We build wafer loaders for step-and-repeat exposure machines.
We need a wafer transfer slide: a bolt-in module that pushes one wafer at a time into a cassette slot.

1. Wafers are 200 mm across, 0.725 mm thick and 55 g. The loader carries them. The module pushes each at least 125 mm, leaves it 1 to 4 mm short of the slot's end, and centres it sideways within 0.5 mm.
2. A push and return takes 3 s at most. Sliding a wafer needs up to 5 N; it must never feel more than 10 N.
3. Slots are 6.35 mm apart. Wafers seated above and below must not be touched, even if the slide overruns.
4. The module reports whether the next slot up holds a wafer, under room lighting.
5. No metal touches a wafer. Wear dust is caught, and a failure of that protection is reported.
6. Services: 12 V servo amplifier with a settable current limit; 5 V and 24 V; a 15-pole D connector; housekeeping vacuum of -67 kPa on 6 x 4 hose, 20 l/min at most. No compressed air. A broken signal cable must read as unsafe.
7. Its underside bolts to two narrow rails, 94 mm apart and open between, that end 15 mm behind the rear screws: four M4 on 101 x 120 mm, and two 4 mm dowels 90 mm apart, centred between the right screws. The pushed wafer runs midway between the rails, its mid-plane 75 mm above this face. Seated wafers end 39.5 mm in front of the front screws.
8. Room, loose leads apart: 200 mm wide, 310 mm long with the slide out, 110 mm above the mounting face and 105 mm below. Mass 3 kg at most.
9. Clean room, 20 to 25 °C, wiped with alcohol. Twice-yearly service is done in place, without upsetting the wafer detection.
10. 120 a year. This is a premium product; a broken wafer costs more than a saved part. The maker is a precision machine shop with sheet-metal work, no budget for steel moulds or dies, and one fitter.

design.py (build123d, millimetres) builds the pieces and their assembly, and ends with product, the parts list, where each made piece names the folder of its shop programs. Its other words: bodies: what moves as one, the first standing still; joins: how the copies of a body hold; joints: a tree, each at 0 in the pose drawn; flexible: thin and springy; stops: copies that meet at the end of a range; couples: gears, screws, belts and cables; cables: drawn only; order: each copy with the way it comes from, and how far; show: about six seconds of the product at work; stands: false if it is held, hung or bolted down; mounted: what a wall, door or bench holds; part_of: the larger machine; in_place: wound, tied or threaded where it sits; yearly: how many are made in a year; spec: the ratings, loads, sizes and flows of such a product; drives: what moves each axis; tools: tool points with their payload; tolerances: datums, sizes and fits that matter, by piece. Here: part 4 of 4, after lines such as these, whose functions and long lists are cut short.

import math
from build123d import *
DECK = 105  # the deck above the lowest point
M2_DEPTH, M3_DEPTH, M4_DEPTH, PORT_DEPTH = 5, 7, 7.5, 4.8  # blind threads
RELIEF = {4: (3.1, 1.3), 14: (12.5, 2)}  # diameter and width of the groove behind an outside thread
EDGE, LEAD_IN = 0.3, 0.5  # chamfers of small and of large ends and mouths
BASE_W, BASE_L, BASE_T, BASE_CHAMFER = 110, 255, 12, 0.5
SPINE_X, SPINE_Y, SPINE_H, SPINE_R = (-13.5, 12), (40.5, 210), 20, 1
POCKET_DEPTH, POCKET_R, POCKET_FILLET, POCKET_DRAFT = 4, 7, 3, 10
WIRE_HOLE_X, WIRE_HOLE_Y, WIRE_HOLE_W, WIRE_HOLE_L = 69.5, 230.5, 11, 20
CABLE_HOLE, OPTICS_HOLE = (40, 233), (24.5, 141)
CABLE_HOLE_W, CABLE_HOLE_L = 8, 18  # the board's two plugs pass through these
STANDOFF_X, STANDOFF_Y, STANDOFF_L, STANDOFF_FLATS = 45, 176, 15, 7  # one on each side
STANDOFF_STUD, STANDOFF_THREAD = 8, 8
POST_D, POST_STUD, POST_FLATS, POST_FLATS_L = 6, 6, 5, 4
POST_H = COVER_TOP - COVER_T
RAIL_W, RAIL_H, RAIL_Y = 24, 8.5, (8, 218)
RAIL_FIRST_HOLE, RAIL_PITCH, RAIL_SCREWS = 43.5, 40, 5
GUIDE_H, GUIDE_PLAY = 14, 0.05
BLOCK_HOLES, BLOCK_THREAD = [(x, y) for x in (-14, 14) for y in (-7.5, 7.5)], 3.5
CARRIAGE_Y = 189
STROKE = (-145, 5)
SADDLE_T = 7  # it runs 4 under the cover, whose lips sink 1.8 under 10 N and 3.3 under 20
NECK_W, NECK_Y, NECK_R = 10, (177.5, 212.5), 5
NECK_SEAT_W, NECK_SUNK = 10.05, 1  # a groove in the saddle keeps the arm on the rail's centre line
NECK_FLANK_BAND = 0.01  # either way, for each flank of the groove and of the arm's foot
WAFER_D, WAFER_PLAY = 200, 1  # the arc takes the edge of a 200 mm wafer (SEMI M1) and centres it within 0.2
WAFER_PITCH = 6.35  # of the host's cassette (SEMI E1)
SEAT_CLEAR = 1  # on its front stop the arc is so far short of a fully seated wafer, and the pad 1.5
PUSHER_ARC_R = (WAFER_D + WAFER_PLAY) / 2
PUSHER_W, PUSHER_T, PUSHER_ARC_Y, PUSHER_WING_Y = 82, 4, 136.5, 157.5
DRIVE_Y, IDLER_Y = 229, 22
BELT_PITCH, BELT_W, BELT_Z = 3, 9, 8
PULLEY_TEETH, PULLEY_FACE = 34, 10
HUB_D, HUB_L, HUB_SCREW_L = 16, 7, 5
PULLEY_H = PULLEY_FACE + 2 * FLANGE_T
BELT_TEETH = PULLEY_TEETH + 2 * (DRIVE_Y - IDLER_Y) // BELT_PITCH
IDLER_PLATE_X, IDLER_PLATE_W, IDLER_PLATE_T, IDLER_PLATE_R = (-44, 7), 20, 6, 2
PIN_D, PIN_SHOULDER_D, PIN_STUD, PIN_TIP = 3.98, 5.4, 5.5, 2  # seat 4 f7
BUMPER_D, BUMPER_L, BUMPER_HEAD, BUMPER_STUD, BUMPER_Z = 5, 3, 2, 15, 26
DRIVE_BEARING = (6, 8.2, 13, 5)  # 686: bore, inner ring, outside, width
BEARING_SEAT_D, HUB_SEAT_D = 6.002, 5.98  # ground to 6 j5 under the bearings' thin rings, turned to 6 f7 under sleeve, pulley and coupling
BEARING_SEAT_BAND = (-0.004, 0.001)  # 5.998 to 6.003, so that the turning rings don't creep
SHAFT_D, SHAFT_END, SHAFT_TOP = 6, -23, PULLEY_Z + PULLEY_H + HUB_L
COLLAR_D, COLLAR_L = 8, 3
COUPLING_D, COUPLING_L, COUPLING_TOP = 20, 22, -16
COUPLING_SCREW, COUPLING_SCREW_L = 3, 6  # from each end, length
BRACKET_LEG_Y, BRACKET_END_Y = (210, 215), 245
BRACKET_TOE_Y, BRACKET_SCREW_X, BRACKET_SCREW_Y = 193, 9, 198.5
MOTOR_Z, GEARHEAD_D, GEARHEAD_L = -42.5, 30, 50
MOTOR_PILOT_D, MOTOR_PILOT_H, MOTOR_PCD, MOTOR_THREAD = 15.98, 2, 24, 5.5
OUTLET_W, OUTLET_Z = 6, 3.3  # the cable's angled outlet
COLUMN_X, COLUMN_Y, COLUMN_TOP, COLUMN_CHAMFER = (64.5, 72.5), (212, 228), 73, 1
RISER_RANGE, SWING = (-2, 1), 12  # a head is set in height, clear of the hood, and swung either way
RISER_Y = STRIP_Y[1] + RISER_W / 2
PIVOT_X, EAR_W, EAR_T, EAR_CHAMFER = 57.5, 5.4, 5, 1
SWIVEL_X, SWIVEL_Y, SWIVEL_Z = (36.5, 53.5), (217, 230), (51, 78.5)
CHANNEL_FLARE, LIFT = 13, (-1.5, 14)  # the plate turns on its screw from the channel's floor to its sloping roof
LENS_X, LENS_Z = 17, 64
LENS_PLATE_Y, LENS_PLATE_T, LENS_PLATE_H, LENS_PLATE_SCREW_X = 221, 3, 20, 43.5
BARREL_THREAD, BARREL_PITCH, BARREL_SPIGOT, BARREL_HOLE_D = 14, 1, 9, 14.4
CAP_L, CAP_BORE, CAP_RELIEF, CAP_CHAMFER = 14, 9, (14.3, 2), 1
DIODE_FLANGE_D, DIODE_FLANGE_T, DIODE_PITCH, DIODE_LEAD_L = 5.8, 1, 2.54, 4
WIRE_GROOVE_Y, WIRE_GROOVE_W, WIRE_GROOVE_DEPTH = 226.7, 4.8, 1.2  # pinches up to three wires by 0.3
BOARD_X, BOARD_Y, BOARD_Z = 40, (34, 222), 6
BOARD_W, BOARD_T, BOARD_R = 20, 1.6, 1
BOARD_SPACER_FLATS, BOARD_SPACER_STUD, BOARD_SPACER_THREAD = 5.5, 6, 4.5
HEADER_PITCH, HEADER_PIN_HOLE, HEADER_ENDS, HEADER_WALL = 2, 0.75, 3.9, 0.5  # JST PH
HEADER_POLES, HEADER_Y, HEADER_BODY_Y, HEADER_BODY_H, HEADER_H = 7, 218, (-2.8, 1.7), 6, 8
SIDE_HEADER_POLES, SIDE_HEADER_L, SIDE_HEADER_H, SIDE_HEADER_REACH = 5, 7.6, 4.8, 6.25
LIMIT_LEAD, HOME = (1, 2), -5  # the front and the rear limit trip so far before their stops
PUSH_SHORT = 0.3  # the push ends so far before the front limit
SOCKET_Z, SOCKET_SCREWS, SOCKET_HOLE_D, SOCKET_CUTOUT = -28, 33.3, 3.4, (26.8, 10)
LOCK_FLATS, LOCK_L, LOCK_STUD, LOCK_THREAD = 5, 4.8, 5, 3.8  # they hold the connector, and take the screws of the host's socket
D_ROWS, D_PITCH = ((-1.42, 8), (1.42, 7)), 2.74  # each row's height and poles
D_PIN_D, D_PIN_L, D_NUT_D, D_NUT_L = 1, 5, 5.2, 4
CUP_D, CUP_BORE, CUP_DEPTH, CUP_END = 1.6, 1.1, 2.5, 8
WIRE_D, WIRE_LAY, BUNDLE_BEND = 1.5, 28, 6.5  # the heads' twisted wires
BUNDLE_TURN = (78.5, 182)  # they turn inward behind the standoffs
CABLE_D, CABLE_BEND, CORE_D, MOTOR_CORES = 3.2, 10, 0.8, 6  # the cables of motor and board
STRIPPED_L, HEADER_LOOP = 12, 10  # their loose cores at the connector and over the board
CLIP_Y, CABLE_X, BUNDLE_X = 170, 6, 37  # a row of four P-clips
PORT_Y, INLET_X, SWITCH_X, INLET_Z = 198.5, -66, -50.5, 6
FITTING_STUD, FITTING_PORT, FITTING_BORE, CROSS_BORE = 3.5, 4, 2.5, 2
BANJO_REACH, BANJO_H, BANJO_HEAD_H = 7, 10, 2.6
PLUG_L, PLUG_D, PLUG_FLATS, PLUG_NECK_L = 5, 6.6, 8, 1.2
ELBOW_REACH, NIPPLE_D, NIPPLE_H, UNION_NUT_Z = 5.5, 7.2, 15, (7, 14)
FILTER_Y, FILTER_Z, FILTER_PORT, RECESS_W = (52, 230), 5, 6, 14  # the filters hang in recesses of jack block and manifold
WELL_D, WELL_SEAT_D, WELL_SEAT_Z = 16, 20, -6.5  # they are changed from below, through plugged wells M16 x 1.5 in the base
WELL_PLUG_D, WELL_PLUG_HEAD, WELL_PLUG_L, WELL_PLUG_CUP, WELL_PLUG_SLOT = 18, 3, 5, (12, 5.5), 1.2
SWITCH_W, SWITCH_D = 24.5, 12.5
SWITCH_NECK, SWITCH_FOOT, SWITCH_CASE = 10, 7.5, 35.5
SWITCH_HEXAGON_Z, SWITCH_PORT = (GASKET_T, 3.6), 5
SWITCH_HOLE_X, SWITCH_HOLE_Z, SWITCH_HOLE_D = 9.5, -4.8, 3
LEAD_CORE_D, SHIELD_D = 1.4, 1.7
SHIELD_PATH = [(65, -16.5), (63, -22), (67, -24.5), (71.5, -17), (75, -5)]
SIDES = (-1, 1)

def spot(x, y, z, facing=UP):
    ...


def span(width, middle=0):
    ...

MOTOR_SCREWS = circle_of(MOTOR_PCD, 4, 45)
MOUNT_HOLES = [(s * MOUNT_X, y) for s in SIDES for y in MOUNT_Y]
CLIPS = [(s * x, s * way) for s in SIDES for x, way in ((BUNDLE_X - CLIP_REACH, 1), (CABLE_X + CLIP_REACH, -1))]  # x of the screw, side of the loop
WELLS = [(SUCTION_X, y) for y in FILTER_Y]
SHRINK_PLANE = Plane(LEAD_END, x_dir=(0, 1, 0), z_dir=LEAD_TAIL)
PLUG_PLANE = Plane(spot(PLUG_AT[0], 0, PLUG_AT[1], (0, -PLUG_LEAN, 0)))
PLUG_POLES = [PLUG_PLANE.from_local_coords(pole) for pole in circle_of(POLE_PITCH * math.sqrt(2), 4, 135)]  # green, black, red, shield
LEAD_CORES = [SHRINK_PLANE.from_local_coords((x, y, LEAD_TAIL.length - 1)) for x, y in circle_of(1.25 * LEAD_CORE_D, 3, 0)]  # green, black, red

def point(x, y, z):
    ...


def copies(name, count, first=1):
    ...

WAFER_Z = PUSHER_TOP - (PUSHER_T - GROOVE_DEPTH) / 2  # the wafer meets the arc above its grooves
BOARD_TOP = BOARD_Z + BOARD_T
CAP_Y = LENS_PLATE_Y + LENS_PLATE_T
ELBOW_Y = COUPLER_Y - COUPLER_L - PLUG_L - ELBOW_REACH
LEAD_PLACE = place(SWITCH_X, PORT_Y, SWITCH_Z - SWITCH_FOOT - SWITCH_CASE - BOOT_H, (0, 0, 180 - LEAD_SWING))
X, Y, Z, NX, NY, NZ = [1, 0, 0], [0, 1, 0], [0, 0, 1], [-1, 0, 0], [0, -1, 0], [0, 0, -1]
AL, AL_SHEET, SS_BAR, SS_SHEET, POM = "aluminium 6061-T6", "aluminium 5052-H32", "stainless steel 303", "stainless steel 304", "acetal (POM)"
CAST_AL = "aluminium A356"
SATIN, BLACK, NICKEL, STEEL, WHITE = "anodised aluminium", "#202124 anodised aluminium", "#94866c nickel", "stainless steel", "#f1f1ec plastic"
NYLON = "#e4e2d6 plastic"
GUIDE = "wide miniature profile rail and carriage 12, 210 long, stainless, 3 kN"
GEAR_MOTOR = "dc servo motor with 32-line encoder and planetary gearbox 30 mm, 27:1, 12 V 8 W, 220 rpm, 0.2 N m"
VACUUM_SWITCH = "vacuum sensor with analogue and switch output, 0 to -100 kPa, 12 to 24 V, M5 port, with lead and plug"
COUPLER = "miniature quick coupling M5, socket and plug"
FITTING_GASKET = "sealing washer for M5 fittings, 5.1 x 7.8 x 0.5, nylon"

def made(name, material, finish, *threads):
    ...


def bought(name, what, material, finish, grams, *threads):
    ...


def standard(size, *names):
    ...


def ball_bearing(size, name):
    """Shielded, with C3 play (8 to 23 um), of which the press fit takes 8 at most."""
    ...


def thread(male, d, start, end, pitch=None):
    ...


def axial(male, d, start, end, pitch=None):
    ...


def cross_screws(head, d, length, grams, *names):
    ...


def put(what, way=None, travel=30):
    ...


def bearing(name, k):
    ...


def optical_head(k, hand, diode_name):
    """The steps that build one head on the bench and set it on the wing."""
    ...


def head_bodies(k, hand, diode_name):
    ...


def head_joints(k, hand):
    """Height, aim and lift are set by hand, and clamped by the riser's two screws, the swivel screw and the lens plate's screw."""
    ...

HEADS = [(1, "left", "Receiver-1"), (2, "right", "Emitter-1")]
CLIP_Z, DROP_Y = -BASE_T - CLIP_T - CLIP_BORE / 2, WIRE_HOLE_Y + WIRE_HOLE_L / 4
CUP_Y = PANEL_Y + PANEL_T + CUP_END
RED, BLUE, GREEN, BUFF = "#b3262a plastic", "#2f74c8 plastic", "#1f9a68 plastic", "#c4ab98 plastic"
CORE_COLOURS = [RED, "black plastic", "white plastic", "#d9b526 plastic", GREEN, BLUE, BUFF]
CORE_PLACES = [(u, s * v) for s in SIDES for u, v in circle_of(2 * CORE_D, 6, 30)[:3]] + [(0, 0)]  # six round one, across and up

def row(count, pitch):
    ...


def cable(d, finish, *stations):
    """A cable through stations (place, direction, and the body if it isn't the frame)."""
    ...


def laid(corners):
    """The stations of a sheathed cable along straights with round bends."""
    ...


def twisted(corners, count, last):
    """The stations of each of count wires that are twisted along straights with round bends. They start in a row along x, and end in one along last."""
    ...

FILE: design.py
def head_run(side, k):
    """The stations of a head's wire that lies k from the middle of its row: round from the diode, through the clamp, and down behind the post."""
    lead_y, groove_z, shift = CAP_Y + CAP_L + DIODE_LEAD_L - 1, SWIVEL_Z[1] + WIRE_GROOVE_DEPTH / 2, k * WIRE_D
    loop = [((LENS_X - k * DIODE_PITCH, lead_y, LENS_Z), Y),
            ((LENS_X + BUNDLE_BEND, lead_y + BUNDLE_BEND + shift, LENS_Z), X),
            ((LENS_X + 2 * BUNDLE_BEND + shift, lead_y, LENS_Z), NY)]
    held = [((LENS_X + 2 * BUNDLE_BEND + shift, SWIVEL_Y[1] + shift / 2, groove_z - BUNDLE_BEND), (0, -1, 2)),
            *[((x, WIRE_GROOVE_Y + shift, groove_z), X) for x in SWIVEL_X],
            ((PIVOT_X - shift / 2, WIRE_GROOVE_Y + 2 + shift, groove_z + EDGE), (2, 1, 0))]
    free = [((COLUMN_X[0] - shift / 2, DROP_Y - 2 + shift, groove_z - 3), (2, 1, -2)), ((WIRE_HOLE_X - shift, DROP_Y, LENS_Z), NZ)]
    hand = HEADS[side > 0][1]
    return [(*[(side * x, y, z) for x, y, z in each], body) for run, body in ((loop, f"{hand} lens"), (held, f"{hand} optics"), (free, "frame")) for each in run]


def head_wires(side, colours):
    """From a head's diode through its wire clamp, then twisted through the wing, a clip and the deck to the sensor board."""
    count, (turn_x, turn_y) = len(colours), BUNDLE_TURN
    rise_y = OPTICS_HOLE[1] + side * CABLE_HOLE_W / 4
    poles_y = OPTICS_HOLE[1] + side * (SIDE_HEADER_POLES - count) * HEADER_PITCH / 2
    own_side = [(WIRE_HOLE_X, DROP_Y, SWIVEL_Z[0]), (WIRE_HOLE_X, DROP_Y, -POCKET_DEPTH), (WIRE_HOLE_X, WIRE_HOLE_Y - WIRE_HOLE_L / 2, CLIP_Z),
                (turn_x, turn_y, CLIP_Z), (BUNDLE_X, turn_y, CLIP_Z), (BUNDLE_X, rise_y, CLIP_Z)]
    corners = [(side * x, y, z) for x, y, z in own_side] + [(OPTICS_HOLE[0], rise_y, z) for z in (CLIP_Z, 0)]
    return [cable(WIRE_D, colour, *head_run(side, side * k), *stations,
                  ((BOARD_X - BOARD_W / 2, poles_y - k * HEADER_PITCH, BOARD_TOP + SIDE_HEADER_H / 2), X))
            for k, colour, stations in zip(row(count, -1), colours, twisted(corners, count, Y))]


def host_cable(side, finish, cores, corners):
    """A sheathed cable from the corners given through its clip to the host connector. Six cores go to the outer cups of that side, a seventh to the middle one."""
    x, end = side * CABLE_X, CUP_Y + STRIPPED_L
    sheath = laid([*corners, (x, CLIP_Y + CABLE_BEND, CLIP_Z), (x, CLIP_Y - CABLE_BEND, CLIP_Z), (x, end + CABLE_BEND / 2, SOCKET_Z), (x, end, SOCKET_Z)])
    cups = [(side * u, z) for z, count in D_ROWS for u in row(count, D_PITCH)[-3:][::-side]] + [(0, D_ROWS[1][0])]  # in the order of their numbers
    return [cable(CABLE_D, finish, *sheath)] + [cable(CORE_D, colour, ((x + u, end, SOCKET_Z + v), NY), ((cup_x, CUP_Y - CUP_DEPTH / 2, SOCKET_Z + cup_z), NY))
                                                for colour, (u, v), (cup_x, cup_z) in zip(CORE_COLOURS[:cores], CORE_PLACES, cups)]


def motor_cable():
    x = (GEARHEAD_D + CABLE_D) / 2
    outlet = (x, DRIVE_Y, MOTOR_Z - GEARHEAD_L - OUTLET_Z + OUTLET_W / 2)
    return host_cable(-1, "grey plastic", MOTOR_CORES, [outlet, (x, DRIVE_Y, MOTOR_Z - CABLE_BEND), (x, BRACKET_TOE_Y, SOCKET_Z)])


def board_cable():
    top = BOARD_TOP + HEADER_H
    y, z = CABLE_HOLE[1] - CABLE_BEND - LEAD_IN, top + HEADER_LOOP
    mouths = [(BOARD_X + u, y, z + v) for u, v in sorted(CORE_PLACES)]
    cores = [cable(CORE_D, colour, ((BOARD_X + u, HEADER_Y, top), Z), (mouth, Y)) for colour, u, mouth in zip(CORE_COLOURS, row(HEADER_POLES, HEADER_PITCH), mouths)]
    return cores + host_cable(1, "black rubber", HEADER_POLES, [(BOARD_X, y, z), (*CABLE_HOLE, z), (*CABLE_HOLE, CLIP_Z), (CABLE_HOLE[0], BRACKET_LEG_Y[1], CLIP_Z)])


def switch_wires():
    """The green and red cores and the shield's wire, from the shrink sleeve to the plug."""
    lead = Plane(spot(0, 0, -DECK) * LEAD_PLACE)
    shield = [Vector(x, 0, z) for x, z in SHIELD_PATH] + PLUG_POLES[-1:]
    ways = [-SHRINK_PLANE.z_dir, *[after - before for before, after in zip(shield, shield[2:])], PLUG_PLANE.z_dir]
    runs = [(LEAD_CORE_D, colour, [(core, SHRINK_PLANE.z_dir), (pole, PLUG_PLANE.z_dir)]) for colour, core, pole in zip((GREEN, RED), LEAD_CORES[::2], PLUG_POLES[::2])]
    return [cable(d, colour, *[(lead.from_local_coords(at), lead.from_local_coords(way) - lead.origin) for at, way in stations])
            for d, colour, stations in [*runs, (SHIELD_D, "dark grey plastic", zip(shield, ways))]]


PUSH_END, SEAT_Y = STROKE[0] + LIMIT_LEAD[0] + PUSH_SHORT, PUSHER_ARC_Y + STROKE[0] - SEAT_CLEAR  # the slide's place; a seated wafer's edge
# The heads' working setting: both axes lie level with the next wafer, one pitch above the pushed one, and cross on its edge
SIGHT, LENS_ARM = RISER_Y - SEAT_Y, LENS_PLATE_SCREW_X - LENS_X
LIFTED = math.asin((WAFER_Z + WAFER_PITCH - LENS_Z) / LENS_ARM)
TOE_IN = math.atan2(PIVOT_X, SIGHT) - math.asin((PIVOT_X - LENS_PLATE_SCREW_X + LENS_ARM * math.cos(LIFTED)) / math.hypot(PIVOT_X, SIGHT))
AIMED = {f"{hand} {joint}": round(math.degrees(angle), 2) for k, hand, _ in HEADS for joint, angle in (("lift", LIFTED), ("aim", -SIDES[k - 1] * TOE_IN))}
ON_BEARING_SEAT = [BEARING_SEAT_D / 2, 0, DRIVE_BEARING[3] / 2 - BASE_T]

product = {
    "name": "Wafer transfer slide",
    "yearly": 120,
    "part_of": "wafer loader of a step-and-repeat exposure machine",
    "stands": False,
    "mounted": ["Base-1"],
    "pieces": {
        **made("Base", CAST_AL, NICKEL,
               *[thread(False, 4, (x, y, -BASE_T), (x, y, M4_DEPTH - BASE_T)) for x, y in MOUNT_HOLES],
               thread(False, 5, (INLET_X, PORT_Y, 0), (INLET_X, PORT_Y, -PORT_DEPTH)),
               thread(False, 5, (SWITCH_X, PORT_Y, -BASE_T), (SWITCH_X, PORT_Y, PORT_DEPTH - BASE_T))),
        **made("Cover", AL_SHEET, SATIN),
        **made("Cover post", SS_BAR, STEEL, axial(True, 4, -RELIEF[4][1], -POST_STUD), axial(False, 3, POST_H, POST_H - M3_DEPTH)),
        **made("Hood", AL_SHEET, SATIN),
        **made("Saddle", AL, SATIN),
        **made("Arm", AL, SATIN),
        **made("Pusher", POM, WHITE),
        **made("Face pad", POM, WHITE),
        **made("Belt arm", AL, SATIN),
        **made("Belt plate", SS_SHEET, STEEL),
        **made("Flag", SS_SHEET, STEEL),
        **made("Stop block", AL, BLACK),
        **made("Drive shaft", SS_BAR, STEEL),
        **made("Shaft sleeve", SS_BAR, STEEL),
        **made("Bearing spacer", SS_BAR, STEEL),
        **made("Inner spacer", SS_BAR, STEEL),
        **made("Bearing retainer", SS_BAR, STEEL),
        **made("Motor bracket", AL, SATIN),
        **made("Idler plate", SS_BAR, STEEL, axial(False, 4, 0, IDLER_PLATE_T)),
        **made("Jack block", AL, SATIN),
        **made("Idler pin", SS_BAR, STEEL, axial(True, 4, -RELIEF[4][1], -PIN_STUD)),
        **made("Sensor post left", AL, BLACK),
        **made("Sensor post right", AL, BLACK),
        **made("Guide strip", AL, BLACK),
        **made("Riser", AL, NICKEL),
        **made("Swivel block left", AL, BLACK),
        **made("Swivel block right", AL, BLACK),
        **made("Lens plate", AL_SHEET, NICKEL),
        **made("Lens barrel", AL, BLACK, axial(True, BARREL_THREAD, -RELIEF[BARREL_THREAD][1], -BARREL_SPIGOT, BARREL_PITCH)),
        **made("Barrel cap", AL, BLACK, axial(False, BARREL_THREAD, 0, CAP_BORE - CAP_RELIEF[1], BARREL_PITCH)),
        **made("Wire clamp", POM, "black plastic"),
        **made("Sensor board", "FR4", "green plastic"),
        **made("Connector bracket", SS_SHEET, STEEL),  # bare, so that the connector's shell earths the base
        **made("Manifold", AL, SATIN),
        **made("Suction pipe", SS_SHEET, STEEL),
        **made("Idler cowl", AL_SHEET, BLACK),
        **made("Drive cowl", AL_SHEET, BLACK),
        **bought("Rail", GUIDE, "stainless steel 440C", "#5e5a50 steel", 300),
        **bought("Runner block", GUIDE, "stainless steel 440C", "#26272a steel", 63,
                 *[thread(False, 3, (x, y, GUIDE_H), (x, y, GUIDE_H - BLOCK_THREAD)) for x, y in BLOCK_HOLES]),
        **bought("Gearhead", GEAR_MOTOR, "steel", "nickel", 165, *[thread(False, 3, (x, y, 0), (x, y, -MOTOR_THREAD)) for x, y in MOTOR_SCREWS]),
        **bought("Motor", GEAR_MOTOR, "steel", "zinc steel", 35),
        **bought("Motor shaft", GEAR_MOTOR, "steel C45", "steel", 5),
        "Motor tie": {"bought": "nylon cable tie, 3.6 wide, closed on 30", "material": "PA6", "finish": NYLON, "grams": 0.6, "flexible": True},
        **bought("Coupling", "helical beam coupling 20 x 22, bores 6, 1 N m", AL, "aluminium", 14,
                 *[thread(False, 3, (-SHAFT_D / 2, 0, -z), (-COUPLING_D / 2, 0, -z)) for z in (COUPLING_SCREW, COUPLING_L - COUPLING_SCREW)]),
        **bought("Drive pulley", "timing pulley HTD 3M, 34 teeth, 9 mm belt, bore 6", AL, BLACK, 27,
                 thread(False, 3, (-SHAFT_D / 2, 0, PULLEY_H + HUB_L / 2), (-HUB_D / 2, 0, PULLEY_H + HUB_L / 2)),
                 thread(False, 3, (0, SHAFT_D / 2, PULLEY_H + HUB_L / 2), (0, HUB_D / 2, PULLEY_H + HUB_L / 2))),
        **bought("Idler pulley", "timing idler pulley HTD 3M, 34 teeth, 9 mm belt, bearing seats 9", AL, BLACK, 22),
        "Belt": {"bought": f"timing belt round-tooth 3 mm, 9 wide, endless, {BELT_TEETH * BELT_PITCH} long, {BELT_TEETH} teeth",
                 "material": "rubber PU", "finish": "black rubber", "grams": 10, "flexible": True},
        **bought("Bumper", "hexagon stop bolt M3x15 with urethane cap 5 x 3, stainless", SS_SHEET, STEEL, 1.2, axial(True, 3, 0, -BUMPER_STUD)),
        **bought("Standoff", "male-female hexagon standoff M4 x 15 + 8, 7 across flats, nickel-plated brass", "brass", "nickel", 5.4,
                 axial(True, 4, 0, -STANDOFF_STUD), axial(False, 4, STANDOFF_L, STANDOFF_L - STANDOFF_THREAD)),
        **bought("Board spacer", "male-female hexagon standoff M3 x 6 + 6, 5.5 across flats, nickel-plated brass", "brass", "nickel", 1.4,
                 axial(True, 3, 0, -BOARD_SPACER_STUD), axial(False, 3, BOARD_Z, BOARD_Z - BOARD_SPACER_THREAD)),
        **bought("Lens", "plano-convex lens 10, focal length 20", "glass", "#b5a892 plastic", 0.5),
        **bought("Emitter", "infrared LED, 5 mm metal can with flat window, 1.3 V 30 mA", "steel", "nickel", 0.3),
        **bought("Receiver", "photodiode with amplifier and daylight filter, 5 mm metal can with flat window, three leads, 5 V 2 mA", "steel", "nickel", 0.3),
        **bought("Photosensor", "slotted photo-interrupter, gap 5, 5 V 20 mA", "PC", "black plastic", 0.8),
        **bought("Board header", f"wire-to-board header with housing, {HEADER_POLES} poles, 2 mm pitch", "PA6", "white plastic", 0.6),
        **bought("Optics header", "side-entry wire-to-board header with housing, 5 poles, 2 mm pitch", "PA6", "white plastic", 0.5),
        **bought("Host connector", "D-sub plug, 15 poles, solder cups, M3 clinch nuts", "steel", "nickel", 9,
                 *[thread(False, 3, (s * SOCKET_SCREWS / 2, 0, 0), (s * SOCKET_SCREWS / 2, 0, -D_NUT_L)) for s in SIDES]),
        **bought("Screw lock", "D-sub female screw lock M3, 4.8 + 5, 5 across flats", "brass", "nickel", 0.9,
                 axial(True, 3, 0, -LOCK_STUD), axial(False, 3, LOCK_L, LOCK_L - LOCK_THREAD)),
        **bought("Cable clip", "nylon P-clip 3 mm, 10 wide, M4, black", "PA6", "black plastic", 0.5),
        **bought("Banjo", "universal elbow fitting M5", "brass", "nickel", 6,
                 axial(True, 5, 0, -FITTING_STUD), thread(False, 5, (0, -BANJO_REACH, INLET_Z), (0, FITTING_PORT - BANJO_REACH, INLET_Z))),
        **bought("Coupler socket", COUPLER, "brass", "chrome", 8, axial(True, 5, 0, -FITTING_STUD)),
        **bought("Coupler plug", COUPLER, "brass", "chrome", 3, axial(True, 5, PLUG_L, PLUG_L + FITTING_STUD)),
        **bought("Inlet elbow", "elbow fitting M5 female, with union nut for tube 6 x 4", "brass", "nickel", 7,
                 thread(False, 5, (0, ELBOW_REACH, 0), (0, ELBOW_REACH - FITTING_PORT, 0))),
        **bought("Switch nipple", "extension nipple M5", "brass", "nickel", 4,
                 axial(True, 5, 0, -FITTING_STUD), axial(True, 5, SWITCH_NECK, SWITCH_NECK + FITTING_STUD)),
        **bought("Switch port block", VACUUM_SWITCH, AL, "aluminium", 6, axial(False, 5, 0, -SWITCH_PORT),
                 *[thread(False, SWITCH_HOLE_D, *[(s * SWITCH_HOLE_X, y, SWITCH_HOLE_Z) for y in span(SWITCH_D - 2 * LEAD_IN)]) for s in SIDES]),
        **bought("Switch case", VACUUM_SWITCH, "ABS", "black plastic", 18),
        **bought("Switch lead", VACUUM_SWITCH, "PVC", "black rubber", 3),
        **bought("Switch plug", VACUUM_SWITCH, "PA6", "black plastic", 2),
        **bought("Lead tag", "marker cable tie 2.5 x 100, nylon", "PA6", NYLON, 0.3),
        **bought("Filter", "sintered bronze breather filter M5, 8 across flats", "brass", "brass", 2.5, axial(True, 5, 0, -FITTING_STUD)),
        **bought("Well plug", "slotted blanking plug M16 x 1.5, nickel-plated brass", "brass", "nickel", 9, axial(True, WELL_D, 0, -WELL_PLUG_L)),
        **bought("Inlet gasket", FITTING_GASKET, "PA6", "black plastic", 0.02),
        **bought("Nipple gasket", FITTING_GASKET, "PA6", "black plastic", 0.02),
        **bought("Filter gasket", FITTING_GASKET, "PA6", "black plastic", 0.02),
        "Seal": {"bought": "ORING 3x1", "material": "rubber FKM"},
        **cross_screws("truss head", 3, 6, 0.6, "Cover screw", "Hood screw", "Board screw", "Connector bracket screw", "Cowl screw"),
        **cross_screws("pan head", 2, 6, 0.2, "Retainer screw"),
        **cross_screws("countersunk", 2, 6, 0.15, "Pad screw", "Wire clamp screw"),
        **cross_screws("countersunk", 2, 8, 0.2, "Pusher screw"),
        **standard("ISO4762 M2x5", "Belt plate screw", "Flag screw"),
        **standard("ISO4762 M2.5x8", "Strip screw", "Swivel screw", "Lens plate screw"),
        **standard("ISO4762 M3x6", "Saddle screw"),
        **standard("ISO4762 M3x10", "Rail screw", "Manifold screw"),
        **standard("ISO4762 M3x12", "Stop screw", "Riser screw", "Jack block screw", "Belt arm screw"),
        **standard("ISO4762 M3x20", "Jack screw"),
        **standard("ISO4762 M3x22", "Arm screw"),
        **standard("ISO4762 M4x12", "Bracket screw"),
        **standard("ISO4762 M4x14", "Idler screw", "Foot screw"),
        **standard("ISO10642 M3x8", "Motor screw"),
        **standard("ISO7045 M4x8", "Clip screw"),
        **standard("ISO4026 M3x5", "Pulley set screw"),
        **standard("ISO4026 M3x6", "Coupling set screw"),
        **standard("ISO4026 M4x4", "Manifold plug"),
        **standard("ISO4026 M5x5", "Drilling plug"),
        **standard("ISO4032 M3", "Jack lock nut", "Bumper lock nut"),
        **standard("ISO7089 M2", "Flag washer"),
        **standard("ISO7089 M3", "Rail washer", "Riser washer", "Board washer"),
        **standard("ISO7089 M4", "Idler washer", "Bracket washer", "Foot washer", "Clip washer"),
        **standard("ISO2338 3x10", "Foot dowel", "Bracket dowel"),
        **standard("DIN6799 3.2", "Idler clip"),
        **ball_bearing(686, "Drive"),
        **ball_bearing(684, "Idler"),
    },
    "bodies": {
        "frame": ["Base-1"],
        "carriage": ["Runner block-1", "Saddle-1", *copies("Saddle screw", 4),
                     "Arm-1", *copies("Arm screw", 2), "Pusher-1", *copies("Pusher screw", 4), "Face pad-1", *copies("Pad screw", 2),
                     "Belt arm-1", *copies("Belt arm screw", 2), "Belt plate-1", *copies("Belt plate screw", 2),
                     "Flag-1", *copies("Flag washer", 2), *copies("Flag screw", 2)],
        "drive": ["Drive shaft-1", "Drive pulley-1", *copies("Pulley set screw", 2), "Shaft sleeve-1", "Inner spacer-1", *copies("Drive bearing inner ring", 2),
                  "Coupling-1", *copies("Coupling set screw", 2), "Motor shaft-1"],
        "idler": ["Idler pulley-1", *copies("Idler bearing outer ring", 2)],
        **head_bodies(*HEADS[0]), **head_bodies(*HEADS[1]),
    },
    "joins": [
        *[[f"Drive bearing inner ring-{k}", "Drive shaft-1", "press"] for k in (1, 2)],
        *[[f"Idler bearing outer ring-{k}", "Idler pulley-1", "press"] for k in (1, 2)],
        *[[f"Lens-{k}", f"Lens barrel-{k}", "glue"] for k in (1, 2)],
        *[[f"{name} dowel-{k}", "Base-1", "press"] for name in ("Foot", "Bracket") for k in (1, 2)],
        ["Receiver-1", "Barrel cap-1", "glue"],
        ["Emitter-1", "Barrel cap-2", "glue"],
        *[[name, "Sensor board-1", "solder"] for name in (*copies("Photosensor", 3), "Board header-1", "Optics header-1")],
        *[[f"{name} set screw-{k}", hub, "glue"] for name, hub in (("Pulley", "Drive pulley-1"), ("Coupling", "Coupling-1")) for k in (1, 2)],  # thread lock
        ["Idler pin-1", "Idler plate-1", "glue"],  # thread lock
        ["Drilling plug-1", "Base-1", "glue"],  # thread sealant
        *[[plug, "Manifold-1", "glue"] for plug in ("Manifold plug-1", "Drilling plug-2")],  # thread sealant
        *[["Suction pipe-1", block, "glue"] for block in ("Manifold-1", "Jack block-1")],  # retaining compound, which cures with both screwed down
        ["Motor tie-1", "Gearhead-1", "tie"],
        ["Lead tag-1", "Switch lead-1", "tie"],
    ],
    "joints": [
        {"name": "slide", "type": "slide", "on": "frame", "moves": "carriage", "at": point(0, CARRIAGE_Y, SPINE_H + RAIL_H), "axis": Y, "range": list(STROKE)},
        {"name": "drive shaft", "type": "hinge", "on": "frame", "moves": "drive", "at": point(0, DRIVE_Y, -BASE_T / 2), "axis": Z},
        {"name": "idler", "type": "hinge", "on": "frame", "moves": "idler", "at": point(0, IDLER_Y, BELT_Z), "axis": Z},
        *[joint for k, hand, _ in HEADS for joint in head_joints(k, hand)],
    ],
    "stops": [
        *[{"joint": "slide", "at": end, "between": ["Belt arm-1", f"Bumper-{k}"]} for k, end in enumerate(STROKE, 1)],
        *[{"joint": f"{hand} height", "at": end, "between": [f"Riser screw-{2 * k}", f"Sensor post {hand}-1"]} for k, hand, _ in HEADS for end in RISER_RANGE],
        *[{"joint": f"{hand} aim", "at": s * SWING, "between": [f"Swivel block {hand}-1", f"Riser-{k}"]} for k, hand, _ in HEADS for s in SIDES],
        *[{"joint": f"{hand} lift", "at": end, "between": [f"Lens plate-{k}", f"Swivel block {hand}-1"]} for k, hand, _ in HEADS for end in LIFT],
    ],
    "couples": [
        {"follows": "drive shaft", "drive": "slide", "ratio": 360 / (PULLEY_TEETH * BELT_PITCH), "between": ["Drive pulley-1", "Belt arm-1"], "belt": "Belt-1"},
        {"follows": "idler", "drive": "drive shaft", "between": ["Idler pulley-1", "Drive pulley-1"], "belt": "Belt-1"},
    ],
    # 0.2 N m on a pitch radius of 16.2; the amplifier limits the current to twice that
    # At the rear stop the belt's short span takes 95 per cent of that peak: it lies between 4 and 50 N, never slack and within the belt's 81
    # 32 lines, four counts each, at 27:1 and 102 mm a turn: 0.03 mm a count from the home sensor
    # While it pushes, the amplifier holds the thrust to 8 N and stops on a following error of 0.3, which tells a jam; the last 25 go at 25 mm/s
    "drives": [{"joint": "slide", "by": ["Gearhead-1", "Motor shaft-1"], "rated": 12, "peak": 24, "speed": 250, "brake": False}],
    "tools": [{"on": "Pusher-1", "at": point(0, PUSHER_ARC_Y, WAFER_Z), "payload_kg": 0.055}],  # one 200 mm wafer
    # Supplies come from the host, whose stop button and door interlocks cut the motor:
    #   host connector 6, 7: servo amplifier, 12 V 0.7 A, to the motor; 8, 13: 5 V 10 mA to its encoder; 14, 15: channels A and B (grey cable)
    #   1, 2: 5 V 110 mA to the sensor board; 3, 9, 10, 11: front limit, home, rear limit, wafer seen (black cable); shell: frame earth
    #     these four are open collectors, which the host pulls up by 4k7 to its own 5 V: a dead board or a pulled plug reads as both limits and no wafer
    #   12: the wafer channel's level, for aiming the heads and setting the gain (1.5 V on a wafer, into 1 megohm or more)
    #   sensor board: pulses of 30 mA at 4.6 kHz to the emitter (red, white); the receiver's 5 V (buff), output (white) and ground (blue)
    #   switch plug: 12 to 24 V 20 mA to the vacuum switch (red, black), its 1 to 5 V output (green) and its housing (shield); its white core is cut back
    #   inlet elbow: 16 l/min, by up to 3 m of 6 x 4 hose from the host's housekeeping vacuum of -67 kPa, apart from that of its chucks;
    #     through the base to the switch, and by manifold and suction pipe to both filters;
    #     the switch reads about -22 kPa while air is drawn, 0 without supply, and toward -67 as the filters clog
    "cables": [
        *motor_cable(), *board_cable(), *switch_wires(),
        *head_wires(-1, [BLUE, "white plastic", BUFF]), *head_wires(1, ["white plastic", RED]),
    ],
    "tolerances": {
        "Drive shaft": {"datums": [ON_BEARING_SEAT, [(SHAFT_D + COLLAR_D) / 4, 0, -BASE_T]], "features": [{"at": ON_BEARING_SEAT, "size": list(BEARING_SEAT_BAND)}]},
        "Saddle": {"features": [{"at": [x, 0, SADDLE_T - NECK_SUNK / 2], "place": NECK_FLANK_BAND} for x in span(NECK_SEAT_W)]},
        "Arm": {"features": [{"at": [x, 0, -NECK_SUNK / 2], "place": NECK_FLANK_BAND} for x in span(NECK_W)]},
    },
    "order": [
        put("Base-1"), put("Drilling plug-1", NX),
        {"group": "spindle", "steps": [
            put("Drive shaft-1"), put(bearing("Drive", 2), Z, 40), put(["Inner spacer-1", "Bearing spacer-1"], Z, 40), put(bearing("Drive", 1), Z, 40)]},
        put("@spindle", NZ, 40), put("Bearing retainer-1", NZ), put(copies("Retainer screw", 3), NZ),
        put("Shaft sleeve-1", Z), put("Drive pulley-1", Z), put("Pulley set screw-1", NX), put("Pulley set screw-2", Y),
        put("Coupling-1", NZ), put("Coupling set screw-1", NX),
        {"group": "motor", "steps": [put(["Gearhead-1", "Motor-1", "Motor shaft-1"]), put("Motor bracket-1", Z), put(copies("Motor screw", 4), Z, 40)]},
        put(copies("Bracket dowel", 2), NZ), put("@motor", NZ, 40),
        put(copies("Bracket washer", 2), NZ, 110), put(copies("Bracket screw", 2), NZ, 110), put("Coupling set screw-2", NX),
        {"put": ["Motor tie-1"], "in_place": "tied"},
        {"group": "idler wheel", "steps": [put("Idler pulley-1"), put(bearing("Idler", 1), NZ), put(bearing("Idler", 2), Z)]},
        {"group": "tensioner", "steps": [put("Idler plate-1"), put("Idler pin-1", Z), put("@idler wheel", Z), put("Idler clip-1", NX)]},
        put("@tensioner", Z), {"put": ["Belt-1"], "in_place": "wound"},  # with the idler slid right back, the belt passes a flange with 1.6 to spare
        {"group": "suction line", "steps": [
            put("Jack block-1"), put("Jack screw-1", Y, 40), put("Jack lock nut-1", NY), put("Suction pipe-1", Y),
            put("Manifold-1", Y), put("Manifold plug-1", X), put("Drilling plug-2", Y)]},
        put("Seal-1", Z, 50), put("@suction line", Z, 50), put(copies("Manifold screw", 2), NZ), put(copies("Jack block screw", 2), Z),
        put(copies("Idler washer", 2), Z), put(copies("Idler screw", 2), Z),
        put("Rail-1", Z), put(copies("Rail washer", RAIL_SCREWS), Z), put(copies("Rail screw", RAIL_SCREWS), Z),
        put("Idler cowl-1", NY, 60), put("Drive cowl-1", Z, 40), put(copies("Cowl screw", 4), Z),
        put(copies("Stop block", 2), Z, 50), put(copies("Stop screw", 4), Z, 50),
        *[step for k, way in ((1, Y), (2, NY)) for step in (
            {"group": f"stop {k}", "steps": [put(f"Bumper-{k}"), put(f"Bumper lock nut-{k}", [-v for v in way])]}, put(f"@stop {k}", way, 20))],
        put("Runner block-1", Y, 90),
        put("Saddle-1", Z), put(copies("Saddle screw", 4), Z),
        {"put": ["Belt arm-1"], "path": [[0, 0, 0.5], [0, -60, 0], [0, 0, 40]]}, put(copies("Belt arm screw", 2), X),
        put("Belt plate-1", X), put(copies("Belt plate screw", 2), X),
        put(copies("Board spacer", 3), Z, 50),
        {"group": "board", "steps": [put("Sensor board-1"), put([*copies("Photosensor", 3), "Board header-1", "Optics header-1"], Z)]},
        put("@board", Z, 50), put(copies("Board washer", 3), Z, 50), put(copies("Board screw", 3), Z, 50),
        put("Flag-1", Z, 40), put(copies("Flag washer", 2), X), put(copies("Flag screw", 2), X),
        put("Connector bracket-1", NZ), put(copies("Connector bracket screw", 2), NZ), put("Host connector-1", Y), put(copies("Screw lock", 2), NY),
        put(copies("Standoff", 2), NZ), *[put(copies(name, len(CLIPS)), NZ) for name in ("Cable clip", "Clip washer", "Clip screw")],
        put("Nipple gasket-1", NZ), put("Switch nipple-1", NZ), put("Nipple gasket-2", NZ),
        put(["Switch port block-1", "Switch case-1", "Switch lead-1", "Switch plug-1"], NZ),
        {"put": ["Lead tag-1"], "in_place": "tied"},
        put("Inlet gasket-1", Z), put("Banjo-1", Z), put("Inlet gasket-2", NY), put("Coupler socket-1", NY),
        {"group": "inlet", "steps": [put("Inlet elbow-1"), put("Inlet gasket-3", Y), put("Coupler plug-1", Y)]}, put("@inlet", NY),
        put(copies("Cover post", 4), Z, 60), *optical_head(*HEADS[0]), *optical_head(*HEADS[1]),

        put("Arm-1", Z), put(copies("Arm screw", 2), Z), put("Face pad-1", NY), put(copies("Pad screw", 2), NY),
        put("Pusher-1", Z), put(copies("Pusher screw", 4), Z),
        {"put": ["Cover-1"], "path": [[0, 0, 1], [0, -BASE_L - 5, 0]]}, put(copies("Cover screw", 4), Z, 50),
        put("Hood-1", Z, 100), put("Hood screw-1", NX), put("Hood screw-2", X), put(copies("Hood screw", 2, 3), Y),
        *[put(copies(name, 2), NZ) for name in ("Filter gasket", "Filter", "Well plug")],
    ],
    "show": [
        {"move": AIMED, "seconds": 1},
        {"move": {"slide": PUSH_END + 25}, "seconds": 1.5},
        {"move": {"slide": PUSH_END}, "seconds": 1},
        {"move": {"slide": HOME}, "seconds": 2},
        {"move": {"slide": 0}, "seconds": 0.5},
    ],
    "spec": {
        "grams": 2400,
        "wafer": WAFER_D, "volts": 12, "watts": 8, "rpm": 150, "range_c": [20, 25], "mbar": 340,
        "vacuum": ["Base-1", "Manifold-1", "Suction pipe-1", "Jack block-1"],
        # The pusher is an open arc of a wafer pocket's diameter, without a ledge: the host carries the wafer
        "mates": [["Pusher-1", f"wafer pocket {WAFER_D}", point(0, PUSHER_ARC_Y - PUSHER_ARC_R, WAFER_Z), Z],
                  ["Base-1", "M4"], ["Base-1", "M5"], ["Standoff-1", "M4"], ["Standoff-2", "M4"],
                  ["Host connector-1", "D-sub 15"], ["Inlet elbow-1", "hose 6 x 4"]],
        "work": [{"drive": "slide", "by": "motor", "out": "slide", "travel": STROKE[1] - STROKE[0], "newtons": 5, "rated": 12}],
        "loads": [{"on": "Pusher-1", "newtons": 24, "way": Y, "at": point(0, PUSHER_ARC_Y, WAFER_Z)},  # the drive's peak
                  {"on": "Host connector-1", "newtons": 50, "way": Y}],  # plugging in
        "flows": [{"of": "air", "bar": -0.67, "in": point(x, y, FILTER_Z), "out": point(INLET_X, ELBOW_Y, INLET_Z + NIPPLE_H - 1), "bore": 1.1}
                  for x, y in WELLS],
    },
}
